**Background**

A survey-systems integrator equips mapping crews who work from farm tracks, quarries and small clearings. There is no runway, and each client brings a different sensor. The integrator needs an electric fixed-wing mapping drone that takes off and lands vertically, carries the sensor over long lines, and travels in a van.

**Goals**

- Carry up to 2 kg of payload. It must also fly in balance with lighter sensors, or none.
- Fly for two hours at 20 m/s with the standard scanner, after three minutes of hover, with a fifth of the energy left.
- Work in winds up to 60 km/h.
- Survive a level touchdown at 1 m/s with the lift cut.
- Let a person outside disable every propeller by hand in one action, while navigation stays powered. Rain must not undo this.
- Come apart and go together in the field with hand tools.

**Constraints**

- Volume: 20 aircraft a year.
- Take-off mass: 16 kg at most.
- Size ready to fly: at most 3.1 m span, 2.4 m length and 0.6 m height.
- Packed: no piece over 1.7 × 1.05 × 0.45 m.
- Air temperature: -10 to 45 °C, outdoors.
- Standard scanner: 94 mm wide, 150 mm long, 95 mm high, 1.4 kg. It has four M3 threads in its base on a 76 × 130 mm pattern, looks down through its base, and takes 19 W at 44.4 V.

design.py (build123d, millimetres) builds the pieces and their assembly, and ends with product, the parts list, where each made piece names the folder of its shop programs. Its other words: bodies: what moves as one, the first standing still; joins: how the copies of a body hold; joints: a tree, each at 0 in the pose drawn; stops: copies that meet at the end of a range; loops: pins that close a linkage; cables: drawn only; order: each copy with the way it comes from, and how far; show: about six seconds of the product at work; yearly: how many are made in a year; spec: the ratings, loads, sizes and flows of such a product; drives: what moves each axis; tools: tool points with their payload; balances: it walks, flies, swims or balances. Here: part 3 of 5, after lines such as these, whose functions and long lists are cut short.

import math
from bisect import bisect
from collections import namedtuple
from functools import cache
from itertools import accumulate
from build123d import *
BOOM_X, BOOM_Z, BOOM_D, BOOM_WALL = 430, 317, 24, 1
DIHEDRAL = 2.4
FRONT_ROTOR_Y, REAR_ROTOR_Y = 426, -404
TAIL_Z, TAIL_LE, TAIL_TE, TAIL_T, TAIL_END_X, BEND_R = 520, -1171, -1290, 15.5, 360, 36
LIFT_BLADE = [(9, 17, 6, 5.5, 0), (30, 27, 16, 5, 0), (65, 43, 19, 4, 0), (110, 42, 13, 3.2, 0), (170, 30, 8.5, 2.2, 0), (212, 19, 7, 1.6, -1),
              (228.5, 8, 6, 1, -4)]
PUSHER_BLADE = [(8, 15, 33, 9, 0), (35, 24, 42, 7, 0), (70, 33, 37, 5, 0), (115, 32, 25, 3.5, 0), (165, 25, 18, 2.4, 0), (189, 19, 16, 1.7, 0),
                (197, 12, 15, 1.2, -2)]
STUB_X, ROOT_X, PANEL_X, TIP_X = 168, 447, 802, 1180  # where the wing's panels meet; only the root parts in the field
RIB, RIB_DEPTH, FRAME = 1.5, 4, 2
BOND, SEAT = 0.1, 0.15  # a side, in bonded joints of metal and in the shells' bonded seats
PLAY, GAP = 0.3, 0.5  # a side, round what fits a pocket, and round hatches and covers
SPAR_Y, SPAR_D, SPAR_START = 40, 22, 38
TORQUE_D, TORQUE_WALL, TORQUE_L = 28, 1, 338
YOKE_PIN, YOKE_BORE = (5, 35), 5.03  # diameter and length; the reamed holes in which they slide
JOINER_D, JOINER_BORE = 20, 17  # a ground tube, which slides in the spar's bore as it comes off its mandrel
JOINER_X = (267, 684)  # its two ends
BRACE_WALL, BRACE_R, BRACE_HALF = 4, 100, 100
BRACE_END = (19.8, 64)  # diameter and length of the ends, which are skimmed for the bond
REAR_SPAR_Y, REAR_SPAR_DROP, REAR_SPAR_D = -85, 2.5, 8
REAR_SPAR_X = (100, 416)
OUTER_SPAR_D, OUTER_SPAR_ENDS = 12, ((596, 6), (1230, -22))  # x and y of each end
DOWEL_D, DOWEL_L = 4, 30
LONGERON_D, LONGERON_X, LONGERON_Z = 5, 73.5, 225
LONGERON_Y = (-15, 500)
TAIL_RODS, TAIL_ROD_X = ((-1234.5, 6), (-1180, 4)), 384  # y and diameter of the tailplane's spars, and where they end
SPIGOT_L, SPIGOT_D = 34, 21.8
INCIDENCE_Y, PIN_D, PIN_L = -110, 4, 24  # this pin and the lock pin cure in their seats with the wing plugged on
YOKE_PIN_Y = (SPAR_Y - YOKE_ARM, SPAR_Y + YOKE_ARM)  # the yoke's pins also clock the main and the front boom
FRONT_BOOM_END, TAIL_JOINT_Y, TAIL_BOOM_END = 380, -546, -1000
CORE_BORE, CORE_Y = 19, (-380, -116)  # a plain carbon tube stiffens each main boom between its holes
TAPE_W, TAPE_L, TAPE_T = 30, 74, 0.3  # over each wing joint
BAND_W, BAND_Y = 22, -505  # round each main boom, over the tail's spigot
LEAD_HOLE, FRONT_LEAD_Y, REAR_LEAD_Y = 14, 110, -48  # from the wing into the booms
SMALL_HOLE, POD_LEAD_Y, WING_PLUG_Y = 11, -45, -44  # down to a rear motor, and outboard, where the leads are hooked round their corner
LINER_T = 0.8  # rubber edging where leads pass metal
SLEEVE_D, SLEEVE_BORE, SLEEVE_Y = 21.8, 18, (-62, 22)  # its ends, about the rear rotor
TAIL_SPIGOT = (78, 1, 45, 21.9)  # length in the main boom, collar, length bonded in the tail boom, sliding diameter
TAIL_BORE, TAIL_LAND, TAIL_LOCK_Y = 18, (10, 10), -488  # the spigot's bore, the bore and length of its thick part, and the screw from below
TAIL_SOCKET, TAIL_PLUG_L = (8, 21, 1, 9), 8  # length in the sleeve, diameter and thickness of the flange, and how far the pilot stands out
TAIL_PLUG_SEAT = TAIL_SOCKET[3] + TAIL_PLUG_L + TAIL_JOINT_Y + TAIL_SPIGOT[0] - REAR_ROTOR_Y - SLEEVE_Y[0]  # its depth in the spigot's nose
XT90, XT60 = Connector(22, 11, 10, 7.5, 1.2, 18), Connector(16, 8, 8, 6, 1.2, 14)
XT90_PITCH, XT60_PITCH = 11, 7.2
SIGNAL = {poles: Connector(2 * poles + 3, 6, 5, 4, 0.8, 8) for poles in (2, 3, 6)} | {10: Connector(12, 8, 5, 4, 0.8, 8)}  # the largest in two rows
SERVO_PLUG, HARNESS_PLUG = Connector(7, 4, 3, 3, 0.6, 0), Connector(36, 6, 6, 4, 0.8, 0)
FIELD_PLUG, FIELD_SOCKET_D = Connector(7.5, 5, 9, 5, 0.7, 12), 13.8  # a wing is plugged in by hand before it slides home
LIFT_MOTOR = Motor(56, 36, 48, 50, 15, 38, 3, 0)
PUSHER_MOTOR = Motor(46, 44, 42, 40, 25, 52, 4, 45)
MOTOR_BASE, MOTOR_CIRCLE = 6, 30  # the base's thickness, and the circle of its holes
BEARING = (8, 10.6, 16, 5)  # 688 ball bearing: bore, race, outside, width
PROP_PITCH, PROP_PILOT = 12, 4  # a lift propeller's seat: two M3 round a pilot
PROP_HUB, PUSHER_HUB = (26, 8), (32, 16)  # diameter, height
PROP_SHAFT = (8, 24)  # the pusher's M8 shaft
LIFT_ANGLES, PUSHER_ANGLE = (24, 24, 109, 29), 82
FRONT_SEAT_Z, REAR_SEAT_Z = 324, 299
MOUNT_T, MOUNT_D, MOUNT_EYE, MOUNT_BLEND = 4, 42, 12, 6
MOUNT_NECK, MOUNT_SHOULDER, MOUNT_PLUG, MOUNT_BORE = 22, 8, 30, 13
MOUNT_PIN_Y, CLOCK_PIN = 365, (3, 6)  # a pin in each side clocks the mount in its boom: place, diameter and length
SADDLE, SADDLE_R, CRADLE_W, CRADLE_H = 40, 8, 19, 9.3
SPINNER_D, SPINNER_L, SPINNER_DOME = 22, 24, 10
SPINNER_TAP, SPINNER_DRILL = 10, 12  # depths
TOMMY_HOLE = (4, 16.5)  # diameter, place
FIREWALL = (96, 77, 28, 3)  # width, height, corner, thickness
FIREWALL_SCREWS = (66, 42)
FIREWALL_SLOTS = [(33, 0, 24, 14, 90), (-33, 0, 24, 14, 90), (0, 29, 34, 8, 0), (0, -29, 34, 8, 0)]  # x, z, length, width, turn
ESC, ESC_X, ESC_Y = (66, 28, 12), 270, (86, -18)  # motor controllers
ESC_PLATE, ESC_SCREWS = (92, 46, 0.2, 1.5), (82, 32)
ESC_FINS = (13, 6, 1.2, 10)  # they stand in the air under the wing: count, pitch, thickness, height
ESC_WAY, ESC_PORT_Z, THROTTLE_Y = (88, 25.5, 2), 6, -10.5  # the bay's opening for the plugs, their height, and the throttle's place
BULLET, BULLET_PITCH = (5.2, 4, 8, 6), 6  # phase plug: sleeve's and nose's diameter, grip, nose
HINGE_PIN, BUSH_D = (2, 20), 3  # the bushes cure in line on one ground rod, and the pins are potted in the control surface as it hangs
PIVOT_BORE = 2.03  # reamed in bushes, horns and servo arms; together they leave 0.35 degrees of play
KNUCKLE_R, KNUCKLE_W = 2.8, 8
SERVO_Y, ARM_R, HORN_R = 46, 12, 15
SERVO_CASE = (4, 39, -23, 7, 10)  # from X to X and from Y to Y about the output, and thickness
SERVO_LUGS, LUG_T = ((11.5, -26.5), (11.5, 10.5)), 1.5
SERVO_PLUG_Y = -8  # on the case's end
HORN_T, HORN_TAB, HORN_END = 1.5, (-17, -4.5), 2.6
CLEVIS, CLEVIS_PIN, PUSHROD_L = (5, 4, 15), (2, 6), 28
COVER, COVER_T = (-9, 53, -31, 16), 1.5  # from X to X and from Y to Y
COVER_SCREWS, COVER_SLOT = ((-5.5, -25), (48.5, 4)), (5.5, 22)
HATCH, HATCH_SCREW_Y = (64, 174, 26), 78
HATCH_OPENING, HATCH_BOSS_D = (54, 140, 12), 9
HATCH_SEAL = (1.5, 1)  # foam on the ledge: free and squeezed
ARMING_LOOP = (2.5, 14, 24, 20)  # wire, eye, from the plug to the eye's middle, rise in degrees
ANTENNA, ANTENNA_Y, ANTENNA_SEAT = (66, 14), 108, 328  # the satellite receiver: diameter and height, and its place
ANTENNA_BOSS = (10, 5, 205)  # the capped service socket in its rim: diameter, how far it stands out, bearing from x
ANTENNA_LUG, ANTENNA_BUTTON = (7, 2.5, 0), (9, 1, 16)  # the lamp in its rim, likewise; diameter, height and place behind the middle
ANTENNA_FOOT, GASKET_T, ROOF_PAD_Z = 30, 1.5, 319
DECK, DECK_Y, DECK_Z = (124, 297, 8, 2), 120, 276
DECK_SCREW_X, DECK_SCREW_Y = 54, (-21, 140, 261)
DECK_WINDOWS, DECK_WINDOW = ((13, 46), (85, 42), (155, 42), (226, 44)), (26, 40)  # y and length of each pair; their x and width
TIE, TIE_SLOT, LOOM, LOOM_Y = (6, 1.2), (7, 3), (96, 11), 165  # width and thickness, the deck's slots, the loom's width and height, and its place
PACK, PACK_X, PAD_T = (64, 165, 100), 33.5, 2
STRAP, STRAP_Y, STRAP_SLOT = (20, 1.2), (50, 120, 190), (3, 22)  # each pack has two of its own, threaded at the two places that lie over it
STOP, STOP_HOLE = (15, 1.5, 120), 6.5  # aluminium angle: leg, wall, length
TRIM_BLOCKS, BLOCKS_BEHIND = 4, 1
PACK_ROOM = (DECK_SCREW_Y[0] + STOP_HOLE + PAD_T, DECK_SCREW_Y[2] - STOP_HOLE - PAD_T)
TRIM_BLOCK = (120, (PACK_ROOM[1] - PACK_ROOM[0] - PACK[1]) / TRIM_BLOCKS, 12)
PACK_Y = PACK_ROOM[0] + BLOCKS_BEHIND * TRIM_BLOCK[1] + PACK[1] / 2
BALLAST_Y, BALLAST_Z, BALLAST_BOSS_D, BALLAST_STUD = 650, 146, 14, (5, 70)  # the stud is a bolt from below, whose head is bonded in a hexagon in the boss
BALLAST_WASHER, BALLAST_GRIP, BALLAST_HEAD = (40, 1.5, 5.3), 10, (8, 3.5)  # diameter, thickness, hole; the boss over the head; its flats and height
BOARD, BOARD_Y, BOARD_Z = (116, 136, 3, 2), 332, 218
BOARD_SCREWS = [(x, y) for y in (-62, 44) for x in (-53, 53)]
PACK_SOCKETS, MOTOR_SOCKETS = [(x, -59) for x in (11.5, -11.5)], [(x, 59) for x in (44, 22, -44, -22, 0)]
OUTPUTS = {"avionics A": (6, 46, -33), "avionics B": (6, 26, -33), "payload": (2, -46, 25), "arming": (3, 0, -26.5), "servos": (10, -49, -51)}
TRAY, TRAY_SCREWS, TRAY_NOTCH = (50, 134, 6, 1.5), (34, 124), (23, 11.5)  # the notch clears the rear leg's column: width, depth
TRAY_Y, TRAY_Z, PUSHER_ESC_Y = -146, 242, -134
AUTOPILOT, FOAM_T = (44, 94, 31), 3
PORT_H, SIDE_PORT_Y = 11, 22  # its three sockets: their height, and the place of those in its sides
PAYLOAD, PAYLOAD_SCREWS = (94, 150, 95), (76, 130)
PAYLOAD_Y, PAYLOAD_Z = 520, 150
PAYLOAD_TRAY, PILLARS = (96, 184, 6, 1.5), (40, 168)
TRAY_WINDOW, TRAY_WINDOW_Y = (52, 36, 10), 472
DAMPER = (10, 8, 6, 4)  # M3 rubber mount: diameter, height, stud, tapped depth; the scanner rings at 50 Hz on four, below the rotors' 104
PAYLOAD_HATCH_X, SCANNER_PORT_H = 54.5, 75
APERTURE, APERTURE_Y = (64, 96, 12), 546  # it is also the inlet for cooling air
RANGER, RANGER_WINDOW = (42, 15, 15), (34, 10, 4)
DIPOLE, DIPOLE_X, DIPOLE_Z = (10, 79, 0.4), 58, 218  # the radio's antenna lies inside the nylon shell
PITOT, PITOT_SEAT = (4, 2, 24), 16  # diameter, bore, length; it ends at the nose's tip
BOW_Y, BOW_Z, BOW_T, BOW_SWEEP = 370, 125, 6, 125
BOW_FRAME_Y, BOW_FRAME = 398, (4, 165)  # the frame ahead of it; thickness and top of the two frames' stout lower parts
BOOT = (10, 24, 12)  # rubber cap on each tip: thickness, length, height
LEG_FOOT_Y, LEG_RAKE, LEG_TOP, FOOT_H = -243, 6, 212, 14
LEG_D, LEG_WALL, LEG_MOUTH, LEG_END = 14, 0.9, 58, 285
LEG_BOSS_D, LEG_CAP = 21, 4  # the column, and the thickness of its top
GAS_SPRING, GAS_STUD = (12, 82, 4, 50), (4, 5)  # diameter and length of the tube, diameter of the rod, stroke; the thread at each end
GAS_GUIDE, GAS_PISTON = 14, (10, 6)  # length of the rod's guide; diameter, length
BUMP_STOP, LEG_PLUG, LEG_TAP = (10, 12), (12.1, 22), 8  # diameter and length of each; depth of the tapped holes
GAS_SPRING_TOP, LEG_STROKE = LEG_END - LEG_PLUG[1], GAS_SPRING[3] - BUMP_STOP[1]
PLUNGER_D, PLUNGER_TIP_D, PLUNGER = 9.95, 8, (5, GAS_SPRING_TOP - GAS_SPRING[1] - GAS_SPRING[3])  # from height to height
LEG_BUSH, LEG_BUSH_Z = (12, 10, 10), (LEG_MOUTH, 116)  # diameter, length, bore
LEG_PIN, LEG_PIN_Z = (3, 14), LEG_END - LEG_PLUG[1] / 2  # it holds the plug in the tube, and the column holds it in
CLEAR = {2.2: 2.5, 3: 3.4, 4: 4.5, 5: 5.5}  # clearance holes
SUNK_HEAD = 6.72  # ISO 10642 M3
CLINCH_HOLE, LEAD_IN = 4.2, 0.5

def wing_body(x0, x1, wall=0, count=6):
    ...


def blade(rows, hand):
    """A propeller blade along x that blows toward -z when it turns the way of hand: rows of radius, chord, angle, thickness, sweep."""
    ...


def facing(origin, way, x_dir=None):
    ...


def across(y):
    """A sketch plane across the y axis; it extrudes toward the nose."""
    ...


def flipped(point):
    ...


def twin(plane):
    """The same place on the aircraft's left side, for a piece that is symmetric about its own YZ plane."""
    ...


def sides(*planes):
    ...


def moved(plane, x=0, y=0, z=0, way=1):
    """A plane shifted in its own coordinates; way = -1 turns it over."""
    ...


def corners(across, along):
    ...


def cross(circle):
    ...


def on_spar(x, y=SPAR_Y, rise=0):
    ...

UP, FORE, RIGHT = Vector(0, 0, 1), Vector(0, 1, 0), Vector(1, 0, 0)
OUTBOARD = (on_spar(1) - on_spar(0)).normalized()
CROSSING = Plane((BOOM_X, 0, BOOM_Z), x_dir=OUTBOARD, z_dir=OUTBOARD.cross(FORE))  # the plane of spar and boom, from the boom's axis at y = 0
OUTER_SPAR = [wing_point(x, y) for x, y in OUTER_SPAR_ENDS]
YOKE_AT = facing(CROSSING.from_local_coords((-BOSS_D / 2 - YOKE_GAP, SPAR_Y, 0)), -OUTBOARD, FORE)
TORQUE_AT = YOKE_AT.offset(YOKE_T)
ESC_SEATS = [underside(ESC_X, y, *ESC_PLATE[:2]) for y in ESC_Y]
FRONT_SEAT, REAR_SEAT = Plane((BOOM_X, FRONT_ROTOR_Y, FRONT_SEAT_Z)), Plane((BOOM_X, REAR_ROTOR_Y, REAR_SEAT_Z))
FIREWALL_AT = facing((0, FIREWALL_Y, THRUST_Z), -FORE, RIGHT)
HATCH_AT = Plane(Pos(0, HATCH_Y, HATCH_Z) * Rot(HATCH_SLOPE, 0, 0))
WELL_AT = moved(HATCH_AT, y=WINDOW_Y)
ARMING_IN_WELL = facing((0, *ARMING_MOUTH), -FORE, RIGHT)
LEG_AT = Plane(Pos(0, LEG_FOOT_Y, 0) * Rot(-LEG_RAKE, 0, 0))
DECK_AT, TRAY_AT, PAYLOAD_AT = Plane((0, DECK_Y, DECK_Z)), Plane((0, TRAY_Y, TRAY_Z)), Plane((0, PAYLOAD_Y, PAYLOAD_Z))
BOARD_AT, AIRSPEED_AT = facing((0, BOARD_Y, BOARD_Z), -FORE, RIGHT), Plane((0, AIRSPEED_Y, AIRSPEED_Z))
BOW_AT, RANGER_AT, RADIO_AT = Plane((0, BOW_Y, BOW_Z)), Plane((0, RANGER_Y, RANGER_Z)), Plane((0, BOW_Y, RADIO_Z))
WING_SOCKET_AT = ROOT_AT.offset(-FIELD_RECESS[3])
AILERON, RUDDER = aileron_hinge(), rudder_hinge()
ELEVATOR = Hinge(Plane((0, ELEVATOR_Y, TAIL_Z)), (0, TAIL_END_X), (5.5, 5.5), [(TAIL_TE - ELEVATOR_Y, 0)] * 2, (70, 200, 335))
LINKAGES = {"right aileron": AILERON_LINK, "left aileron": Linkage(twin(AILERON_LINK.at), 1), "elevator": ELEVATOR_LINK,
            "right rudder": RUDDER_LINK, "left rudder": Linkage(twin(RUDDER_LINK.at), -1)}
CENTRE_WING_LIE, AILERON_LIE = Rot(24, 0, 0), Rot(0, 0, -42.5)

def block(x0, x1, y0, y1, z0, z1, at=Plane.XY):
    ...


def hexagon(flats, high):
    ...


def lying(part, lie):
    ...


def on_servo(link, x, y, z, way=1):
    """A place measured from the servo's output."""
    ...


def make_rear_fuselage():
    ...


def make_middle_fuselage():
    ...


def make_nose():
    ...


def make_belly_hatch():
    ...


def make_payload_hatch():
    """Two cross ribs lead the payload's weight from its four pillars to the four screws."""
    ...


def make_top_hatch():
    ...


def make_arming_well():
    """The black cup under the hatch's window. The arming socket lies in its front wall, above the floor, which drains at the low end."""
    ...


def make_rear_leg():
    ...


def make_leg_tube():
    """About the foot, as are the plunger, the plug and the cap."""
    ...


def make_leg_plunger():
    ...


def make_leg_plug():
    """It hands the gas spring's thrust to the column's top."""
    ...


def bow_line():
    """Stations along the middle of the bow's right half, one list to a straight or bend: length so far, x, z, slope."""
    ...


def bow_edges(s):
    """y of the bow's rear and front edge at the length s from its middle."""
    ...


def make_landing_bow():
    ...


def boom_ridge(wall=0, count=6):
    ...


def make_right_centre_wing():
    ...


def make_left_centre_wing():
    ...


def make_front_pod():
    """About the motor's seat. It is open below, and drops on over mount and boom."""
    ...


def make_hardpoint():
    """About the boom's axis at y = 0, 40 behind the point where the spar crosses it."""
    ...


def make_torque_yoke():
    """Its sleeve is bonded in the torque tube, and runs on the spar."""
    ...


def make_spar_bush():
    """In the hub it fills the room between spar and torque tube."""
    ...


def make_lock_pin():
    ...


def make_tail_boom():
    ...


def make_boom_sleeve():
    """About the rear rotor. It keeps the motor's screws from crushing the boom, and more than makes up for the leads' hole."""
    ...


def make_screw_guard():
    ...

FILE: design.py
def make_tail_spigot():
    """About the main boom's end; of it only the collar is seen, as a dark seam."""
    ahead, collar, behind, sliding_d = TAIL_SPIGOT
    with BuildPart() as spigot:
        for d, y, length in ((sliding_d, 0, ahead), (BOOM_D, -collar, collar), (SPIGOT_D, -collar - behind, behind)):
            with BuildSketch(across(y)):
                Circle(d / 2)
            extrude(amount=length)
        ends = spigot.edges().filter_by(GeomType.CIRCLE).group_by(Axis.Y)
        chamfer(ends[0] + ends[-1], LEAD_IN)
        with Locations(across(ahead)):
            CounterBoreHole(TAIL_LAND[0] / 2, FIELD_SOCKET_D / 2 + BOND, TAIL_PLUG_SEAT)
        with Locations(moved(across(-collar - behind), way=-1)):
            Hole(TAIL_BORE / 2, ahead + collar + behind - TAIL_PLUG_SEAT - TAIL_LAND[1])
        with Locations(facing((0, TAIL_LOCK_Y - TAIL_JOINT_Y, -BOOM_D / 2), -UP)):
            Hole(4 / 2, BOOM_D / 2)  # M4 for the tail lock's screw
    return spigot.part


def brace_path():
    """Ends of the brace's right-hand straight, about the point where the two spars' lines meet."""
    return OUTBOARD * BRACE_R * math.tan(math.radians(DIHEDRAL)), OUTBOARD * BRACE_HALF


def make_dihedral_brace():
    near, far = brace_path()
    with BuildPart() as brace:
        with BuildLine():
            Line(flipped(far), flipped(near))
            TangentArc(flipped(near), near, tangent=-flipped(OUTBOARD))
            Line(near, far)
        with BuildSketch(facing(flipped(far), flipped(OUTBOARD))):
            Circle(JOINER_D / 2)
            Circle(JOINER_D / 2 - BRACE_WALL, mode=Mode.SUBTRACT)
        sweep()
        with BuildSketch(*sides(facing(far, -OUTBOARD))):
            Circle(JOINER_D)
            Circle(BRACE_END[0] / 2, mode=Mode.SUBTRACT)
        extrude(amount=BRACE_END[1], mode=Mode.SUBTRACT)
    return brace.part


def make_front_motor_mount():
    """About the motor's seat."""
    end, boom_z = FRONT_BOOM_END - FRONT_ROTOR_Y, BOOM_Z - FRONT_SEAT_Z
    with BuildPart() as mount:
        with BuildSketch() as plate:
            Circle(MOUNT_D / 2)
            Rectangle(MOUNT_NECK, -end, align=(Align.CENTER, Align.MAX))
            fillet(plate.vertices().filter_by_position(Axis.Y, end + 1, -1), MOUNT_BLEND)
        extrude(amount=MOUNT_T)
        with BuildSketch(across(end).shift_origin((0, end, boom_z))):
            Rectangle(MOUNT_NECK, MOUNT_NECK)
        extrude(amount=MOUNT_SHOULDER)
        with BuildSketch(across(end).shift_origin((0, end, boom_z))):
            Circle(SPIGOT_D / 2)
        extrude(amount=-MOUNT_PLUG)
        chamfer(mount.edges().group_by(Axis.Y)[0], LEAD_IN)
        with Locations(across(end).shift_origin((0, end, boom_z))):
            Hole(MOUNT_BORE / 2)  # for the motor's leads
        with Locations(facing((0, MOUNT_PIN_Y - FRONT_ROTOR_Y, boom_z), RIGHT)):
            Hole((CLOCK_PIN[0] + BOND) / 2)
        Hole(MOUNT_EYE / 2)
        with Locations(cross(MOTOR_CIRCLE)):
            Hole(CLEAR[3] / 2)
    return mount.part


def make_rear_motor_saddle():
    """About the motor's seat."""
    with BuildPart() as saddle:
        with BuildSketch():
            RectangleRounded(SADDLE, SADDLE, SADDLE_R)
        extrude(amount=MOUNT_T)
        with BuildSketch():
            Rectangle(CRADLE_W, SADDLE)
        extrude(amount=CRADLE_H)
        with Locations(across(0).shift_origin((0, 0, BOOM_Z - REAR_SEAT_Z))):
            Hole(BOOM_D / 2)
        Hole(MOUNT_EYE / 2)
        with Locations(cross(MOTOR_CIRCLE)):
            Hole(CLEAR[3] / 2)
    return saddle.part


def make_spinner_nut():
    """The propeller's drag tightens its right-hand thread."""
    with BuildPart() as nut:
        with BuildSketch(Plane.XZ) as half:
            Rectangle(SPINNER_D / 2, SPINNER_L, align=Align.MIN)
            fillet(half.vertices().group_by(Axis.X)[-1].sort_by(Axis.Y)[-1], SPINNER_DOME)
        revolve(axis=Axis.Z)
        with Locations(facing((0, 0, 0), -UP)):
            Hole(PROP_SHAFT[0] / 2, SPINNER_TAP)  # M8
            Hole(6.8 / 2, SPINNER_DRILL)
        with Locations(facing((0, 0, TOMMY_HOLE[1]), RIGHT)):
            Hole(TOMMY_HOLE[0] / 2)
    return nut.part


def rod(d, length, bore=0):
    with BuildPart() as stock:
        with BuildSketch():
            Circle(d / 2)
            if bore:
                Circle(bore / 2, mode=Mode.SUBTRACT)
        extrude(amount=length)
    return stock.part


def make_hinge_bush():
    return rod(BUSH_D, KNUCKLE_W, PIVOT_BORE)


def make_pitot_tube():
    return rod(PITOT[0], PITOT[2], PITOT[1])


# ---------------------------------------------------------------- plates
def holes(places, d):
    with Locations(places):
        Circle(d / 2, mode=Mode.SUBTRACT)


def motor_holes(motor):
    return [tuple(Vector(p).rotate(Axis.Z, motor.turn))[:2] for p in cross(MOTOR_CIRCLE)]


def make_firewall():
    with BuildPart() as plate:
        with BuildSketch():
            RectangleRounded(*FIREWALL[:3])
            for x, y, length, width, turn in FIREWALL_SLOTS:  # for the leads and the cooling air
                with Locations((x, y)):
                    SlotOverall(length, width, rotation=turn, mode=Mode.SUBTRACT)
            holes(corners(*FIREWALL_SCREWS) + motor_holes(PUSHER_MOTOR), CLEAR[4])
            holes((0, 0), MOUNT_EYE)
        extrude(amount=FIREWALL[3])
    return plate.part


def make_deck():  # carries the batteries below and the leads above
    with BuildPart() as plate:
        with BuildSketch():
            RectangleRounded(*DECK[:3])
            for y, length in DECK_WINDOWS:
                with Locations([(side * DECK_WINDOW[0], y - DECK_Y) for side in (-1, 1)]):
                    RectangleRounded(DECK_WINDOW[1], length, 6, mode=Mode.SUBTRACT)
            with Locations([(side * (LOOM[0] + TIE_SLOT[1]) / 2, LOOM_Y - DECK_Y) for side in (-1, 1)]):
                RectangleRounded(*TIE_SLOT[::-1], 0.5, mode=Mode.SUBTRACT)
            with Locations([(0, y - DECK_Y) for y in STRAP_Y]):
                RectangleRounded(*STRAP_SLOT, 0.5, mode=Mode.SUBTRACT)
            holes([(x, y - DECK_Y) for y in DECK_SCREW_Y for x in (-DECK_SCREW_X, DECK_SCREW_X)], CLEAR[3])
        extrude(amount=DECK[3])
        with Locations([facing((x, DECK_SCREW_Y[1] - DECK_Y, 0), -UP) for x in (-DECK_SCREW_X, DECK_SCREW_X)]):
            CounterSinkHole(CLEAR[3] / 2, SUNK_HEAD / 2, DECK[3], 90)  # the heads above the packs lie flush
    return plate.part


def make_battery_stop():
    leg, wall, length = STOP
    with BuildPart() as angle:
        with BuildSketch(Plane.YZ):
            Rectangle(leg, wall, align=Align.MIN)
            Rectangle(wall, leg, align=Align.MIN)
        extrude(amount=length / 2, both=True)
        with Locations([(x, STOP_HOLE) for x in (-DECK_SCREW_X, DECK_SCREW_X)]):
            Hole(CLEAR[3] / 2)
    return angle.part


def make_avionics_tray():
    with BuildPart() as plate:
        with BuildSketch():
            RectangleRounded(*TRAY[:3])
            with Locations((0, -TRAY[1] / 2)):
                RectangleRounded(TRAY_NOTCH[0], 2 * TRAY_NOTCH[1], TRAY[2] + 4, mode=Mode.SUBTRACT)
            holes(corners(*TRAY_SCREWS), CLEAR[3])
        extrude(amount=TRAY[3])
    return plate.part


def make_payload_tray():
    with BuildPart() as plate:
        with BuildSketch():
            RectangleRounded(*PAYLOAD_TRAY[:3])
            with Locations((0, APERTURE_Y - PAYLOAD_Y)):
                RectangleRounded(*APERTURE, mode=Mode.SUBTRACT)
            with Locations((0, TRAY_WINDOW_Y - PAYLOAD_Y)):
                RectangleRounded(*TRAY_WINDOW, mode=Mode.SUBTRACT)
            holes(corners(*PAYLOAD_SCREWS), CLEAR[3])
            holes(corners(*PILLARS), CLINCH_HOLE)
        extrude(amount=PAYLOAD_TRAY[3])
    return plate.part


def controller_profile():
    """The heat sink's section in x and z: a plate with its fins below."""
    count, pitch, thick, high = ESC_FINS
    half, top = ESC_PLATE[0] / 2, ESC_PLATE[3]
    fins = [(pitch * (k - (count - 1) / 2) + side * thick / 2, z) for k in range(count) for side, z in ((-1, 0), (-1, -high), (1, -high), (1, 0))]
    return [(-half, 0), *fins, (half, 0), (half, top), (-half, top)]


def make_controller_plate():  # closes the wing's bay, and gives the controller's heat to the air outside
    with BuildPart() as plate:
        with BuildSketch(Plane.XZ):
            Polygon(*controller_profile(), align=None)
        extrude(amount=ESC_PLATE[1] / 2, both=True)
        with Locations(corners(*ESC_SCREWS)):
            Hole(CLEAR[2.2] / 2)
    return plate.part


def make_servo_cover():
    """About the servo's output."""
    with BuildPart() as plate:
        with BuildSketch():
            with Locations((COVER[0], COVER[2])):
                RectangleRounded(COVER[1] - COVER[0], COVER[3] - COVER[2], 2, align=Align.MIN)
            SlotOverall(*COVER_SLOT[::-1], rotation=90, mode=Mode.SUBTRACT)
            holes(COVER_SCREWS, CLEAR[2.2])
        extrude(amount=COVER_T)
    return plate.part


def make_horn():
    """About the hinge line; x is forward, and -y points out of the control surface."""
    rear, front = HORN_TAB
    with BuildPart() as plate:
        with BuildSketch():
            Polygon((rear, 0.4), (rear, -4), (-HORN_END, -HORN_R), (HORN_END, -HORN_R), (front, -6.5), (front, 0.4), align=None)
            with Locations((0, -HORN_R)):
                Circle(HORN_END)
            holes((0, -HORN_R), PIVOT_BORE)
        extrude(amount=HORN_T)
    return plate.part


def pad(size, thick, hole=0):
    with BuildPart() as cut:
        with BuildSketch():
            if hole:
                Circle(size / 2)
                Circle(hole / 2, mode=Mode.SUBTRACT)
            else:
                RectangleRounded(*size, 4)
        extrude(amount=thick)
    return cut.part


def make_antenna_gasket():
    return pad(ANTENNA_FOOT - 1, GASKET_T, 10.5)


def make_hatch_seal():
    with BuildPart() as seal:
        with BuildSketch():
            RectangleRounded(*HATCH)
            RectangleRounded(*HATCH_OPENING, mode=Mode.SUBTRACT)
            holes([(0, side * HATCH_SCREW_Y) for side in (-1, 1)], HATCH_BOSS_D + 2 * PLAY)
        extrude(amount=HATCH_SEAL[0])
    return seal.part


def make_trim_block():
    return pad(TRIM_BLOCK[:2], TRIM_BLOCK[2])


def make_autopilot_pad():
    return pad(AUTOPILOT[:2], FOAM_T)


def make_battery_pad():
    return pad((PACK[0] - 10, STRAP[0] + 6), PAD_T)


def make_stop_pad():
    return pad((STOP[2], STOP[0] - PAD_T), PAD_T)


def lead_holes():
    """The board's pairs of plated holes for the sockets of packs and controllers: the drill, and each pair's plus and minus."""
    return {"packs": (4.8, [[(x + math.copysign(XT90_PITCH, x) * k / 2, y) for k in (-1, 1)] for x, y in PACK_SOCKETS]),
            "motors": (3.8, [[(x, y + XT60_PITCH * k / 2) for k in (-1, 1)] for x, y in MOTOR_SOCKETS])}


def make_distribution_board():
    with BuildPart() as board:
        with BuildSketch():
            RectangleRounded(*BOARD[:3])
            holes(BOARD_SCREWS, 3.2)
            for drill, pairs in lead_holes().values():
                holes([place for pair in pairs for place in pair], drill)
        extrude(amount=BOARD[3])
    return board.part


# ---------------------------------------------------------------- bought: motors and propellers
STANDING = (Align.CENTER, Align.CENTER, Align.MIN)


def bearing_heights(motor):
    return 2, motor.high - 5 - BEARING[3]

def motor_base(motor):
    """The fixed foot and the tube that holds stator and bearings; z = 0 is its mounting face."""
    low, high = bearing_heights(motor)
    with BuildPart() as base:
        with BuildSketch():
            Circle(motor.base / 2)
            with PolarLocations(motor.base / 2 - 6.5, 4, motor.turn + 45):
                SlotOverall(13, 6, rotation=90, mode=Mode.SUBTRACT)
            holes(motor_holes(motor), motor.thread)
        extrude(amount=MOTOR_BASE)
        Cylinder(BEARING[2] / 2 + 2, high + BEARING[3], align=STANDING)
        with Locations(facing((0, 0, 0), -UP)):
            CounterBoreHole(BEARING[2] / 2 - 1, BEARING[2] / 2, low + BEARING[3])
        with Locations((0, 0, high)):
            Cylinder(BEARING[2] / 2, BEARING[3], align=STANDING, mode=Mode.SUBTRACT)
    return base.part


def motor_stator(motor):
    with BuildPart() as stator:
        with Locations((0, 0, (MOTOR_BASE + motor.high - 3) / 2)):
            Cylinder(motor.stator / 2, motor.stack)  # laminated teeth
            Cylinder(motor.stator / 2 - 1.5, motor.stack + 5)  # coils
            Cylinder(BEARING[2] / 2 + 2, motor.high, mode=Mode.SUBTRACT)
            with PolarLocations(motor.stator / 2 - 4, 12):
                Box(10, 1.6, motor.high, mode=Mode.SUBTRACT)
    return stator.part


def motor_bell(motor):
    """The magnet ring, its spoked end and the shaft, which a clip holds under the first bearing."""
    low, high = bearing_heights(motor)
    with BuildPart() as bell:
        with BuildSketch(Plane.XZ):
            Polygon((0, low - 1), (BEARING[1] / 2, low - 1), (BEARING[1] / 2, low), (BEARING[0] / 2, low), (BEARING[0] / 2, high + BEARING[3]),
                    (BEARING[1] / 2, high + BEARING[3]),
                    (BEARING[1] / 2, motor.high - 3), (motor.stator / 2 + 0.3, motor.high - 3), (motor.stator / 2 + 0.3, MOTOR_BASE + 1),
                    (motor.d / 2, MOTOR_BASE + 1),
                    (motor.d / 2, motor.high - 2), (motor.d / 2 - 2, motor.high), (11, motor.high), (11, motor.seat), (0, motor.seat), align=None)
        revolve(axis=Axis.Z)
        with Locations((0, 0, motor.high)):
            with PolarLocations(motor.stator / 4 + 5.5, 6, 30):
                Hole(motor.stator / 4 - 6.5, 3)
    return bell.part


def make_lift_bell():
    with BuildPart() as bell:
        add(motor_bell(LIFT_MOTOR))
        with Locations((0, 0, LIFT_MOTOR.seat)):
            Cylinder(PROP_PILOT / 2, 4, align=STANDING)
            with Locations(cross(PROP_PITCH)[:2]):
                Hole(3 / 2, 5)
    return bell.part


def make_pusher_bell():
    with BuildPart() as bell:
        add(motor_bell(PUSHER_MOTOR))  # its seat is knurled to drive the propeller
        with Locations((0, 0, PUSHER_MOTOR.seat)):
            Cylinder(PROP_SHAFT[0] / 2, PROP_SHAFT[1], align=STANDING)
        chamfer(bell.edges().group_by(Axis.Z)[-1], 0.8)
    return bell.part


def make_inner_ring():
    return rod(BEARING[1], BEARING[3], BEARING[0])


def make_outer_ring():
    return rod(BEARING[2], BEARING[3], BEARING[1] + 0.1)


def propeller(rows, count, hand, hub, bore):
    with BuildPart() as prop:
        Cylinder(hub[0] / 2, hub[1])
        with PolarLocations(0, count):
            add(blade(rows, hand))
        Hole(bore / 2)
    return prop.part


def lift_propeller(hand):
    with BuildPart() as prop:
        add(propeller(LIFT_BLADE, 2, hand, PROP_HUB, PROP_PILOT + 0.05))
        with Locations(cross(PROP_PITCH)[:2]):
            Hole(3.2 / 2)
    return prop.part


def make_pusher_propeller():
    return propeller(PUSHER_BLADE, 3, -1, PUSHER_HUB, PROP_SHAFT[0] + 0.1)


def case(size, radius):
    """A cased unit that stands on z = 0."""
    with BuildPart() as unit:
        Box(*size, align=STANDING)
        fillet(unit.edges().filter_by(Axis.Z), radius)
        chamfer(unit.edges().group_by(Axis.Z)[-1], radius / 3)
    return unit.part


def make_controller():
    """Its transistors lie on the flat face at z = 0."""
    with BuildPart() as unit:
        add(case(ESC, 3))
        add([mouth(XT60, facing((-ESC[0] / 2, 0, ESC_PORT_Z), -RIGHT, FORE)), mouth(SERVO_PLUG, facing((-ESC[0] / 2, THROTTLE_Y, ESC_PORT_Z), -RIGHT, UP))],
            mode=Mode.SUBTRACT)
        with Locations(*[facing((ESC[0] / 2, k * BULLET_PITCH, ESC_PORT_Z), RIGHT) for k in (-1, 0, 1)]):
            Hole(BULLET[1] / 2, BULLET[3] + 0.5)  # 4 mm bullet sockets
    return unit.part


def make_phase_plug():
    sleeve_d, nose_d, grip, nose = BULLET
    with BuildPart() as plug:
        add([rod(sleeve_d, grip), hanging(nose_d + 0.04, nose)])  # its slit nose grips
    return plug.part


# ---------------------------------------------------------------- bought: servos and pushrods
def make_servo_case():
    """x runs along the output's axis, from the arm into the case."""
    x0, x1, y0, y1, thick = SERVO_CASE
    (lug_x, low), (_, high) = SERVO_LUGS
    with BuildPart() as servo:
        with BuildSketch():
            with Locations((x0, y0)):
                RectangleRounded(x1 - x0, y1 - y0, 1, align=Align.MIN)
        extrude(amount=thick / 2, both=True)
        with BuildSketch():
            with Locations((lug_x, (low + high) / 2)):
                SlotCenterToCenter(high - low, 5.4, rotation=90)
            holes(SERVO_LUGS, 2.3)
        extrude(amount=LUG_T / 2, both=True)
        with Locations(facing((x0, 0, 0), -RIGHT)):
            Hole(5.1 / 2, 8)
        add(mouth(SERVO_PLUG, facing((x1, SERVO_PLUG_Y, 0), RIGHT, FORE)), mode=Mode.SUBTRACT)
    return servo.part


def make_servo_output():
    """The 25-tooth output shaft along z, with its arm along x."""
    with BuildPart() as output:
        with BuildSketch():
            Circle(3.5)
            Polygon((0, -3.5), (ARM_R, -HORN_END), (ARM_R, HORN_END), (0, 3.5), align=None)
            with Locations((ARM_R, 0)):
                Circle(HORN_END)
            holes((ARM_R, 0), PIVOT_BORE)
        extrude(amount=HORN_T / 2, both=True)
        Cylinder(3.5, SERVO_CASE[0] - 0.1, align=STANDING)
        Cylinder(5 / 2, SERVO_CASE[0] + 7.9, align=STANDING)
    return output.part


def make_clevis():
    """The pin's axis is z, and the tapped shank runs along x."""
    wide, high, long = CLEVIS
    with BuildPart() as clevis:
        with BuildSketch():
            with Locations((long / 4, 0)):
                SlotCenterToCenter(long / 2, high)
            holes((0, 0), CLEVIS_PIN[0])
        extrude(amount=wide / 2, both=True)
        with BuildSketch(Plane.YZ.offset(long / 2)):
            Circle(high / 2 - 0.1)
        extrude(amount=long / 2)
        Box(long - 3, wide, HORN_T + 0.2, mode=Mode.SUBTRACT)
        with Locations(Plane.YZ.offset(long)):
            Hole(2 / 2, long / 2)
    return clevis.part


# ---------------------------------------------------------------- bought: electrics
def keyed(width, height, shrink=0):
    """A connector's outline: two bevelled corners let it mate one way only."""
    with BuildSketch() as outline:
        Rectangle(width - 2 * shrink, height - 2 * shrink)
        chamfer(outline.vertices().group_by(Axis.X)[0], height / 5)
    return outline.sketch


def mouth(kind, at):
    """The room for a plug's nose behind a face."""
    with BuildPart() as room:
        extrude(at * keyed(kind.width, kind.height, kind.wall), amount=-kind.nose - 0.5)
    return room.part


def keyed_socket(kind):
    """Its mouth lies on z = 0 and faces up."""
    with BuildPart() as socket:
        extrude(keyed(kind.width, kind.height), amount=-kind.length)
        add(mouth(kind, Plane.XY), mode=Mode.SUBTRACT)
    return socket.part


def keyed_plug(kind):
    with BuildPart() as plug:
        extrude(keyed(kind.width, kind.height), amount=kind.grip)
        extrude(keyed(kind.width, kind.height, kind.wall - 0.02), amount=-kind.nose)  # its sprung contacts grip
    return plug.part


def make_field_socket():
    """It is bonded against a shoulder in a wing's root."""
    with BuildPart() as socket:
        add(hanging(FIELD_SOCKET_D, FIELD_PLUG.length))
        add(mouth(FIELD_PLUG, Plane.XY), mode=Mode.SUBTRACT)
    return socket.part


def make_tail_socket():
    """Its flange lies on z = 0, the end of a boom's sleeve; its pilot enters the spigot's nose before the contacts meet."""
    inside, flange_d, flange, pilot = TAIL_SOCKET
    with BuildPart() as socket:
        add([hanging(SLEEVE_BORE - 2 * BOND, inside), rod(flange_d, flange), rod(FIELD_SOCKET_D, pilot)])
        chamfer(socket.edges().group_by(Axis.Z)[-1], 2 * LEAD_IN)
        add(mouth(FIELD_PLUG, Plane.XY.offset(pilot)), mode=Mode.SUBTRACT)
    return socket.part


def make_tail_plug():
    """It is potted in the spigot's nose while it stands in its socket."""
    with BuildPart() as plug:
        add(rod(FIELD_SOCKET_D, TAIL_PLUG_L))
        extrude(keyed(FIELD_PLUG.width, FIELD_PLUG.height, FIELD_PLUG.wall - 0.02), amount=-FIELD_PLUG.nose)
        chamfer(plug.edges().group_by(Axis.Z)[0], LEAD_IN)
    return plug.part


def make_arming_loop():
    """The wire that joins the arming plug's poles. It rises aft out of the well, and a finger pulls the plug by its eye."""
    d, eye, reach, rise = ARMING_LOOP
    r, half, lead = (eye + d) / 2, XT60_PITCH / 2, 2
    shank = Plane(Pos(0, -lead, 0) * Rot(-rise, 0, 0))
    with BuildPart() as loop:
        with BuildLine():
            around = [shank.from_local_coords(p) for p in ((r, -reach, 0), (0, -reach - r, 0), (-r, -reach, 0))]
            Spline((half, 0, 0), around[0], tangents=(-FORE, -shank.y_dir))
            ThreePointArc(*around)
            Spline(around[2], (-half, 0, 0), tangents=(shank.y_dir, FORE))
        with BuildSketch(Plane.XZ):
            with Locations((half, 0)):
                Circle(d / 2)
        sweep()
    return loop.part


def make_battery():
    with BuildPart() as pack:
        Box(*PACK, align=STANDING)
        fillet(pack.edges().filter_by(Axis.Y), 4)
    return pack.part


def make_battery_strap():
    """Round the right pack, through the deck's slot and over its edge; the deck's underside is z = 0."""
    inner, outer, low = PACK_X - PACK[0] / 2, PACK_X + PACK[0] / 2, -PACK[2] - PAD_T
    with BuildPart() as strap:
        with BuildSketch(Plane.XZ):
            with BuildSketch(mode=Mode.PRIVATE) as load:
                Polygon((outer, low), (outer, -PAD_T - 2), (DECK[0] / 2, DECK[3]), (inner, DECK[3]), (inner, low), align=None)
                fillet(load.vertices().group_by(Axis.Y)[0], 4)
            offset(load.sketch, STRAP[1], mode=Mode.ADD)
            add(load.sketch, mode=Mode.SUBTRACT)
        extrude(amount=STRAP[0] / 2, both=True)
        with Locations((PACK_X, 0, low - STRAP[1])):
            Box(18, STRAP[0] + 6, 5, align=(Align.CENTER, Align.CENTER, Align.MAX))  # cam buckle
    return strap.part


def make_loom_tie():
    """Over the leads and through the deck, whose underside is z = 0."""
    with BuildPart() as tie:
        with BuildSketch(Plane.XZ):
            with BuildSketch(mode=Mode.PRIVATE) as load:
                Rectangle(LOOM[0], DECK[3] + LOOM[1], align=(Align.CENTER, Align.MIN))
                fillet(load.vertices().group_by(Axis.Y)[-1], 3)
            offset(load.sketch, TIE[1], mode=Mode.ADD)
            add(load.sketch, mode=Mode.SUBTRACT)
        extrude(amount=TIE[0] / 2, both=True)
    return tie.part


def autopilot_ports():
    """Ahead for supplies and sensors, and in each side for that side's controllers and servos."""
    return [facing((0, AUTOPILOT[1] / 2, PORT_H), FORE, RIGHT), *sides(facing((AUTOPILOT[0] / 2, SIDE_PORT_Y, PORT_H), RIGHT, FORE))]


def make_autopilot():
    with BuildPart() as unit:
        add(case((*AUTOPILOT[:2], AUTOPILOT[2] - 14), 4))  # carrier with the sockets
        add(case((38, 38, AUTOPILOT[2]), 3))  # heated and damped inertial sensors
        add([mouth(HARNESS_PLUG, at) for at in autopilot_ports()], mode=Mode.SUBTRACT)
    return unit.part


def stud_mounted(outline, d, length):
    """A round unit on z = 0 with a threaded stud below it; outline: the radius and height of its corners."""
    with BuildPart() as unit:
        with BuildSketch(Plane.XZ):
            Polygon((0, -length), (d / 2, -length), (d / 2, 0), *outline, (0, outline[-1][1]), align=None)
        revolve(axis=Axis.Z)
    return unit.part


def make_satellite_receiver():
    r, high = ANTENNA[0] / 2, ANTENNA[1]
    with BuildPart() as puck:
        add(stud_mounted([(ANTENNA_FOOT / 2, 0), (r, 2), (r, high)], 10, 18))
        fillet(puck.edges().group_by(Axis.Z)[-1], 8)
        for d, proud, bearing in (ANTENNA_BOSS, ANTENNA_LUG):
            way = RIGHT.rotate(Axis.Z, bearing)
            with BuildSketch(facing((0, 0, high / 2 + 1), way)):
                Circle(d / 2)
            extrude(amount=r + proud)
            fillet(puck.faces().filter_by(GeomType.PLANE).sort_by(Axis((0, 0, 0), way))[-1].edges(), 2)
        with Locations((0, -ANTENNA_BUTTON[2], high)):
            Cylinder(ANTENNA_BUTTON[0] / 2, ANTENNA_BUTTON[1], align=STANDING)
    return puck.part


def make_safety_switch():
    return stud_mounted([(5.5, 0), (5.5, 1.5), (3.5, 1.5), (3.5, 5), (2.5, 6)], 8, 15)


def make_dipole():
    with BuildPart() as foil_strip:
        Box(*DIPOLE, align=STANDING)
        Box(4, 6, 2, align=STANDING)  # the feed's potting
    return foil_strip.part


def make_damper():
    d, high, stud, tapped = DAMPER
    with BuildPart() as mount:
        Cylinder(d / 2, high, align=STANDING)
        Cylinder(3 / 2, high + stud, align=STANDING)
        Cylinder(3 / 2, tapped, align=STANDING, mode=Mode.SUBTRACT)
    return mount.part


def make_rangefinder():
    with BuildPart() as unit:
        add(case(RANGER, 3))
        with Locations(facing((-9, 0, 0), -UP), facing((9, 0, 0), -UP)):
            Hole(4, 2)  # lenses
    return unit.part


def scanner_port():
    return facing((0, -PAYLOAD[1] / 2, SCANNER_PORT_H), -FORE, RIGHT)


def make_laser_scanner():
    window_y = APERTURE_Y - PAYLOAD_Y
    with BuildPart() as unit:
        add(case(PAYLOAD, 5))
        with BuildSketch():
            with Locations((0, window_y + 14)):
                RectangleRounded(48, 48, 10)  # scanner's window
            with Locations((0, window_y - 24)):
                Circle(10)  # camera's lens
        extrude(amount=3, mode=Mode.SUBTRACT)
        with Locations(*[facing((x, y, 0), -UP) for x, y in corners(*PAYLOAD_SCREWS)]):
            Hole(3 / 2, 7)
        with Locations((0, 0, PAYLOAD[2])):
            with GridLocations(8, 0, 9, 1):
                Box(4, PAYLOAD[1] - 30, 8, mode=Mode.SUBTRACT)  # between the fins
        add(mouth(SIGNAL[6], scanner_port()), mode=Mode.SUBTRACT)
    return unit.part


# ---------------------------------------------------------------- bought: tape, feet and fasteners
@cache
def make_right_joint_tape():
    """Over the ridge and the wing's joint."""
    with BuildPart() as under:
        add([wing_body(ROOT_X - TAPE_L - 1, ROOT_X + TAPE_L + 1), boom_ridge()])
        add(block(ROOT_X - TAPE_L, ROOT_X + TAPE_L, -TAPE_W, TAPE_W, BOOM_Z - 1, BOOM_Z + 40), mode=Mode.INTERSECT)
    with BuildPart() as tape:
        add(Pos(0, 0, TAPE_T) * under.part)
        add(block(ROOT_X - TAPE_L / 2, ROOT_X + TAPE_L / 2, -TAPE_W / 2, TAPE_W / 2, BOOM_Z, BOOM_Z + 40), mode=Mode.INTERSECT)
        add(under.part, mode=Mode.SUBTRACT)
    return tape.part


def make_rear_foot():
    """On the plunger's tip; its round end stands on the ground."""
    r = LEG_D / 2
    centre = r / math.cos(math.radians(LEG_RAKE))
    with BuildPart() as foot:
        with Locations((0, 0, centre)):
            Sphere(r)
            Cylinder(r, FOOT_H - centre, align=STANDING)
        with Locations((0, 0, FOOT_H)):
            Hole(PLUNGER_TIP_D / 2 - 0.2, FOOT_H - PLUNGER[0])  # it stretches on
    return foot.part


def make_gas_spring_tube():
    """About the foot, as is its rod. The piston stops on the rod's guide; oil and valve are left out."""
    d, length, rod_d, stroke = GAS_SPRING
    with BuildPart() as tube:
        with Locations((0, 0, GAS_SPRING_TOP - length)):
            Cylinder(d / 2, length, align=STANDING)
            Cylinder(GAS_STUD[0] / 2, length + GAS_STUD[1], align=STANDING)
            Cylinder((rod_d + BOND) / 2, GAS_GUIDE, align=STANDING, mode=Mode.SUBTRACT)
        with Locations((0, 0, GAS_SPRING_TOP - length + GAS_GUIDE)):
            Cylinder((GAS_PISTON[0] + BOND) / 2, stroke + GAS_PISTON[1], align=STANDING, mode=Mode.SUBTRACT)
    return tube.part


def make_gas_spring_rod():
    _, _, rod_d, stroke = GAS_SPRING
    with BuildPart() as piston:
        with Locations((0, 0, PLUNGER[1] - GAS_STUD[1])):
            Cylinder(rod_d / 2, GAS_STUD[1] + stroke + GAS_GUIDE, align=STANDING)
        with Locations((0, 0, PLUNGER[1] + stroke + GAS_GUIDE)):
            Cylinder(GAS_PISTON[0] / 2, GAS_PISTON[1], align=STANDING)
    return piston.part


def boot_place():
    """Where the boot's round end is centred on the bow's right tip."""
    s, x, z, slope = bow_line()[-1][-1]
    back = (BOOT[0] / 2 - BOW_Z - z) / math.sin(slope)
    return Plane((x - back * math.cos(slope), BOW_Y + sum(bow_edges(s)) / 2 + 2, BOOT[0] / 2), x_dir=(math.sin(slope), 0, math.cos(slope)),
                 z_dir=(-math.cos(slope), 0, math.sin(slope)))


def make_bow_boot():
    with BuildPart() as boot:
        with BuildSketch(Plane.XZ):
            Circle(BOOT[0] / 2)
            Rectangle(BOOT[0], BOOT[2], align=(Align.CENTER, Align.MIN))
        extrude(amount=BOOT[1] / 2, both=True)
        add(boot_place().location.inverse() * (BOW_AT * make_landing_bow()), mode=Mode.SUBTRACT)
    return boot.part


def screw(d, length, head, key):
    """head: the radius and height of its corners; the shank points to -z."""
    with BuildPart() as bolt:
        with BuildSketch(Plane.XZ):
            Polygon((0, -length), (0.38 * d, -length), (d / 2, 0.12 * d - length), (d / 2, 0), *head, (0, head[-1][1]), align=None)
        revolve(axis=Axis.Z)
        with BuildSketch(Plane.XY.offset(head[-1][1])):
            RegularPolygon(key / 2, 6, major_radius=False)
        extrude(amount=-0.6 * head[-1][1], mode=Mode.SUBTRACT)
    return bolt.part


def button_screw(d, length):  # ISO 7380
    r, high = 0.95 * d, 0.55 * d
    return screw(d, length, [(r, 0), (r, 0.15 * high), (0.91 * r, 0.4 * high), (0.45 * r, high)], {3: 2, 4: 2.5}[d])


def make_sunk_screw():  # ISO 10642 M3 x 8, about the top of its head
    high = (SUNK_HEAD - 3) / 2
    with BuildPart() as bolt:
        add(Pos(0, 0, -high) * screw(3, 8 - high, [(SUNK_HEAD / 2, high)], 2))
    return bolt.part


def make_tapping_screw():  # 2.2 x 6.5, pan head
    with BuildPart() as bolt:
        with BuildSketch(Plane.XZ):
            Polygon((0, -6.5), (0.2, -6.5), (1.1, -4.7), (1.1, 0), (2.1, 0), (2.1, 1.1), (1.4, 1.8), (0, 1.8), align=None)
        revolve(axis=Axis.Z)
        with BuildSketch(Plane.XY.offset(1.8)):
            Rectangle(2.2, 0.5)
            Rectangle(0.5, 2.2)
        extrude(amount=-1, mode=Mode.SUBTRACT)
    return bolt.part


def make_set_screw():  # ISO 4026 M4x8
    with BuildPart() as bolt:
        with BuildSketch():
            Circle(4 / 2)
        extrude(amount=-8)
        chamfer(bolt.edges().group_by(Axis.Z)[0], 0.48)
        with BuildSketch():
            RegularPolygon(1, 6, major_radius=False)
        extrude(amount=-2.5, mode=Mode.SUBTRACT)
    return bolt.part


def dowel_pin(d, length):  # ISO 2338
    with BuildPart() as pin:
        Cylinder(d / 2, length, align=STANDING)
        chamfer(pin.edges().filter_by(GeomType.CIRCLE), d / 10)
    return pin.part


def hex_nut(d, flats, high):  # ISO 4032 and 4035
    with BuildPart() as nut:
        with BuildSketch():
            RegularPolygon(flats / 2, 6, major_radius=False)
            Circle(d / 2, mode=Mode.SUBTRACT)
        extrude(amount=high)
    return nut.part


def make_ballast_stud():  # ISO 4017
    with BuildPart() as bolt:
        add([hexagon(*BALLAST_HEAD), hanging(*BALLAST_STUD)])
        chamfer(bolt.edges().group_by(Axis.Z)[0], 0.6)
    return bolt.part


def make_ballast_nut():  # ISO 7040 M5
    with BuildPart() as nut:
        add([hex_nut(5, 8, 4.7), rod(7.5, 6.2, 5)])
    return nut.part


def hanging(d, length, bore=0):
    """An insert or a threaded rod, from z = 0 down."""
    return lying(rod(d, length, bore), Pos(0, 0, -length))


def boom_liner(d, bore):
    """Round a lead hole, flush with the tube; z points out of the hole, and the boom runs along x."""
    with BuildPart() as liner:
        add(rod(d, BOOM_D / 2 + 1, d - 2 * LINER_T))
        add(Plane.YZ.offset(-d) * rod(BOOM_D, 2 * d, bore), mode=Mode.INTERSECT)
    return liner.part


def make_firewall_liner():
    _, _, length, width, turn = FIREWALL_SLOTS[0]
    with BuildPart() as liner:
        with BuildSketch():
            SlotOverall(length, width, rotation=turn)
            SlotOverall(length - 2 * LINER_T, width - 2 * LINER_T, rotation=turn, mode=Mode.SUBTRACT)
        extrude(amount=FIREWALL[3])
    return liner.part


def make_clinch_nut():
    with BuildPart() as nut:
        add([rod(6.3, 1.5, 3), hanging(CLINCH_HOLE, 0.9, 3)])
    return nut.part


# ---------------------------------------------------------------- where the copies stand; right before left
LINKS = list(LINKAGES.values())
LIFT_SEATS = sides(FRONT_SEAT, REAR_SEAT)
LIFT_AT = [moved(at, way=-1) for at in LIFT_SEATS]
ROTOR_AT = [facing(at.origin, -UP, RIGHT.rotate(Axis.Z, angle)) for at, angle in zip(LIFT_SEATS, LIFT_ANGLES)]
PROP_AT = [moved(at, z=LIFT_MOTOR.seat + PROP_HUB[1] / 2, way=-1) for at in ROTOR_AT]
PUSHER_AT = FIREWALL_AT.offset(FIREWALL[3])
PUSHER_PROP_AT = facing(PUSHER_AT.offset(PUSHER_MOTOR.seat + PUSHER_HUB[1] / 2).origin, FORE, RIGHT.rotate(Axis.Y, -PUSHER_ANGLE))
BOOM_AT = Plane((BOOM_X, 0, BOOM_Z))
TAIL_SOCKET_AT = facing((BOOM_X, REAR_ROTOR_Y + SLEEVE_Y[0], BOOM_Z), -FORE, UP)
TAIL_PLUG_AT = TAIL_SOCKET_AT.offset(TAIL_SOCKET[3])
FIELD_AT = sides(WING_SOCKET_AT)
ARMING_AT = Plane(WELL_AT.location * ARMING_IN_WELL.location)
ESC_AT = [*ESC_SEATS, *(Plane(flipped(at.origin), x_dir=flipped(at.x_dir), z_dir=flipped(at.z_dir)) for at in ESC_SEATS),
          facing((0, PUSHER_ESC_Y, TRAY_Z), -UP, -FORE)]
SUPPLY_AT = [facing(at.from_local_coords((-ESC[0] / 2, 0, ESC_PORT_Z)), -at.x_dir, at.y_dir) for at in ESC_AT]
PHASE_AT = [facing(at.from_local_coords((ESC[0] / 2, k * BULLET_PITCH, ESC_PORT_Z)), at.x_dir) for at in ESC_AT for k in (-1, 0, 1)]
THROTTLE_AT = [facing(at.from_local_coords((-ESC[0] / 2, THROTTLE_Y, ESC_PORT_Z)), -at.x_dir, at.z_dir) for at in ESC_AT]
LINER_AT = sides(*(facing((BOOM_X, y, BOOM_Z), -RIGHT, FORE) for y in (FRONT_LEAD_Y, REAR_LEAD_Y)))
SMALL_LINER_AT = sides(*(facing((BOOM_X, y, BOOM_Z), way, FORE) for y, way in ((WING_PLUG_Y, RIGHT), (REAR_ROTOR_Y + POD_LEAD_Y, -UP))))
CLOCK_PIN_AT = sides(*(facing(Vector(BOOM_X, MOUNT_PIN_Y, BOOM_Z) + way * (BOOM_D / 2 - BOND), -way) for way in (RIGHT, -RIGHT)))
YOKE_PIN_AT = sides(*(facing(CROSSING.from_local_coords((BOOM_D / 2 - GAP, y, 0)), -OUTBOARD) for y in YOKE_PIN_Y))
HINGES = [AILERON.at, twin(AILERON.at), ELEVATOR.at, RUDDER.at, twin(RUDDER.at)]
KNUCKLES = [AILERON.knuckles, [-x for x in AILERON.knuckles], [side * x for side in (1, -1) for x in ELEVATOR.knuckles], RUDDER.knuckles,
            [-x for x in RUDDER.knuckles]]
# Each control surface's knuckles, facing the middle of its hinge line
KNUCKLE_AT = [[facing(at.from_local_coords((x, 0, 0)), at.x_dir * math.copysign(1, sum(row) / len(row) - x)) for x in row] for at, row in zip(HINGES, KNUCKLES)]
AUTOPILOT_AT = TRAY_AT.offset(TRAY[3] + FOAM_T)
SCANNER_AT = PAYLOAD_AT.offset(PAYLOAD_TRAY[3] + DAMPER[1])
HARNESS_AT = [Plane(AUTOPILOT_AT.location * at.location) for at in autopilot_ports()]
SCANNER_PLUG_AT = Plane(SCANNER_AT.location * scanner_port().location)
DIPOLE_AT = facing((DIPOLE_X, BOW_FRAME_Y - FRAME, DIPOLE_Z), -FORE, RIGHT)
PACK_SOCKET_AT = [facing(BOARD_AT.from_local_coords((x, y, BOARD[3] + XT90.length)), -FORE, RIGHT * -x) for x, y in PACK_SOCKETS]
MOTOR_SOCKET_AT = [facing(BOARD_AT.from_local_coords((x, y, BOARD[3] + XT60.length)), -FORE, -UP) for x, y in MOTOR_SOCKETS]
OUTPUT_AT = {name: moved(BOARD_AT, x, y, BOARD[3] + SIGNAL[poles].length) for name, (poles, x, y) in OUTPUTS.items()}
PACK_AT = sides(Plane((PACK_X, PACK_Y, DECK_Z - PAD_T - PACK[2])))
STRAP_AT = [facing((0, y, DECK_Z), UP, RIGHT * side) for side in (1, -1) for y in STRAP_Y if abs(y - PACK_Y) < PACK[1] / 2]
PAD_AT = sides(*(Plane((PACK_X, y, DECK_Z - PAD_T)) for y in STRAP_Y))
TRIM_AT = [facing((0, PACK_ROOM[0] + (k + 0.5) * TRIM_BLOCK[1] + (k >= BLOCKS_BEHIND) * PACK[1], DECK_Z), -UP, RIGHT) for k in range(TRIM_BLOCKS)]
SERVO_AT = [facing(on_servo(link, 0, 0, 0).origin, link.at.z_dir * link.hand, link.at.x_dir * link.hand) for link in LINKS]
SERVO_PLUG_AT = [facing(at.from_local_coords((SERVO_CASE[1], SERVO_PLUG_Y, 0)), at.x_dir, at.y_dir) for at in SERVO_AT]
PINS = [(on_servo(link, 0, 0, -ARM_R).origin, link.at.offset(-HORN_R).origin) for link in LINKS]  # each pushrod's two ends
CLEVIS_AT = [facing(a, link.at.x_dir, b - a) for link, ends in zip(LINKS, PINS) for a, b in (ends, ends[::-1])]
MOTOR_SCREWS = [moved(at, x, y, MOUNT_T) for at, count in zip(LIFT_SEATS, (4, 2, 4, 2)) for x, y in cross(MOTOR_CIRCLE)[:count]]
BOOM_SCREWS = [moved(at, x, y, BOOM_Z + BOOM_D / 2 - REAR_SEAT_Z) for at in sides(REAR_SEAT) for x, y in cross(MOTOR_CIRCLE)[2:]]

if __name__ == "__main__":
    front_mount = make_front_motor_mount()
    front_pod = make_front_pod()
    tail_boom = make_tail_boom()
    bush = make_hinge_bush()
    hinge_pin = dowel_pin(*HINGE_PIN)
    hardpoint = make_hardpoint()
    lock_pin = make_lock_pin()
    yoke, yoke_pin, spar_bush = make_torque_yoke(), dowel_pin(*YOKE_PIN), make_spar_bush()
    torque_tube = rod(TORQUE_D, TORQUE_L, TORQUE_D - 2 * TORQUE_WALL)
    core = rod(SPIGOT_D, CORE_Y[1] - CORE_Y[0], CORE_BORE)
    leg_bush = rod(*LEG_BUSH)
    tail_socket, tail_plug = make_tail_socket(), make_tail_plug()
    spigot = make_tail_spigot()
    sleeve = make_boom_sleeve()
    saddle = make_rear_motor_saddle()
    boot = make_bow_boot()
    lift_base = motor_base(LIFT_MOTOR)
    lift_stator = motor_stator(LIFT_MOTOR)
    lift_bell = make_lift_bell()
    inner_ring = make_inner_ring()
    outer_ring = make_outer_ring()
    anticlockwise = lift_propeller(1)
    clockwise = lift_propeller(-1)
    controller = make_controller()
    plate = make_controller_plate()
    servo = make_servo_case()
    output = make_servo_output()
    cover = make_servo_cover()
    horn = make_horn()
    clevis = make_clevis()
    pushrod = hanging(2, PUSHROD_L)
    pack_socket, pack_plug = keyed_socket(XT90), keyed_plug(XT90)
    motor_socket, supply_plug = keyed_socket(XT60), keyed_plug(XT60)
    signal_socket, signal_plug = keyed_socket(SIGNAL[6]), keyed_plug(SIGNAL[6])
    field_socket, field_plug = make_field_socket(), keyed_plug(FIELD_PLUG)
    harness_plug = keyed_plug(HARNESS_PLUG)
    battery = make_battery()
    strap = make_battery_strap()
    stop = make_battery_stop()
    m3x5, m3x6, m3x8, m3x12, m3x35 = (button_screw(3, length) for length in (5, 6, 8, 12, 35))
    m4x6, m4x8, m4x10, m4x14 = (button_screw(4, length) for length in (6, 8, 10, 14))
    tapping = make_tapping_screw()
    m3_insert = hanging(4, 6, 3)
    m4_insert = hanging(5, 8, 4)
    clock_pin = dowel_pin(*CLOCK_PIN)
    phase_plug = make_phase_plug()
    servo_plug = keyed_plug(SERVO_PLUG)
    liner, small_liner = boom_liner(LEAD_HOLE, BOOM_D - 4 * BOOM_WALL), boom_liner(SMALL_HOLE, SLEEVE_BORE - 1)
    guard = make_screw_guard()
    spar = rod(SPAR_D, ROOT_X - SPAR_START - 2, JOINER_D + BOND)
    joiner = rod(JOINER_D, JOINER_X[1] - JOINER_X[0], JOINER_BORE)
    rear_spar = rod(REAR_SPAR_D, REAR_SPAR_X[1] - REAR_SPAR_X[0], REAR_SPAR_D - 2)
    outer_spar = rod(OUTER_SPAR_D, round((OUTER_SPAR[1] - OUTER_SPAR[0]).length), OUTER_SPAR_D - 2)
    longeron = rod(LONGERON_D, LONGERON_Y[1] - LONGERON_Y[0], LONGERON_D - 2)
    dowel = rod(DOWEL_D, DOWEL_L)
    pin = dowel_pin(PIN_D, PIN_L)
    clevis_pin = dowel_pin(*CLEVIS_PIN)
    tail_spar, tail_rod = (facing((-TAIL_ROD_X, y, TAIL_Z), RIGHT) * rod(d, 2 * TAIL_ROD_X, d - 2) for y, d in TAIL_RODS)
    set_screw, sunk_screw = make_set_screw(), make_sunk_screw()
    band = rod(BOOM_D + 1.2, BAND_W, BOOM_D)
    clinch_nut = make_clinch_nut()
    damper = make_damper()
    battery_pad = make_battery_pad()
    stop_pad, trim_block, lock_nut = make_stop_pad(), make_trim_block(), hex_nut(2, 4, 1.6)

    assembly = Compound(children=[
        Location() * make_rear_fuselage(),  # Rear fuselage-1
        Location() * make_middle_fuselage(),  # Middle fuselage-1
        Location() * make_nose(),  # Nose-1
        Location() * make_belly_hatch(),  # Belly hatch-1
        Location() * make_payload_hatch(),  # Payload hatch-1
        Location() * make_top_hatch(),  # Top hatch-1
        HATCH_AT.offset(-HATCH_SEAL[1]) * make_hatch_seal(),  # Hatch seal-1
        WELL_AT * make_arming_well(),  # Arming well-1
        FIREWALL_AT * make_firewall(),  # Firewall-1
        moved(FIREWALL_AT, *FIREWALL_SLOTS[0][:2]) * make_firewall_liner(),  # Firewall liner-1
        *[at * longeron for at in sides(facing((LONGERON_X, LONGERON_Y[0], LONGERON_Z), FORE))],  # Longeron
        Location() * make_rear_leg(),  # Rear leg-1
        LEG_AT * make_leg_tube(),  # Leg tube-1
        LEG_AT * make_leg_plunger(),  # Leg plunger-1
        *[LEG_AT.offset(z) * leg_bush for z in LEG_BUSH_Z],  # Leg bush
        LEG_AT * make_gas_spring_tube(),  # Gas spring tube-1
        LEG_AT * make_gas_spring_rod(),  # Gas spring rod-1
        LEG_AT.offset(PLUNGER[1]) * rod(*BUMP_STOP, GAS_SPRING[2] - 0.2),  # Bump stop-1
        LEG_AT * make_leg_plug(),  # Leg plug-1
        LEG_AT.offset(LEG_END + LEG_CAP) * m4x10,  # Leg screw, nylon patch-1
        facing(LEG_AT.offset(LEG_PIN_Z).origin, RIGHT).offset(-LEG_PIN[1] / 2) * dowel_pin(*LEG_PIN),  # Leg pin-1
        LEG_AT * make_rear_foot(),  # Rear foot-1
        BOW_AT * make_landing_bow(),  # Landing bow-1
        *[at * boot for at in (boot_place(), facing(flipped(boot_place().origin), flipped(boot_place().z_dir), -flipped(boot_place().x_dir)))],  # Bow foot
        Pos(on_spar(0)) * make_dihedral_brace(),  # Dihedral brace-1
        *[at * spar for at in sides(facing(on_spar(SPAR_START), OUTBOARD))],  # Centre spar
        *[at * rear_spar for at in sides(facing(on_spar(REAR_SPAR_X[0], REAR_SPAR_Y, -REAR_SPAR_DROP), OUTBOARD))],  # Rear spar
        CENTRE_WING_LIE.inverse() * make_right_centre_wing(),  # Right centre wing-1
        CENTRE_WING_LIE.inverse() * make_left_centre_wing(),  # Left centre wing-1
        *[at * torque_tube for at in sides(TORQUE_AT)],  # Torque tube
        *[at * spar_bush for at in sides(moved(TORQUE_AT, z=TORQUE_L, way=-1))],  # Spar bush
        *[at * yoke for at in sides(YOKE_AT)],  # Torque yoke
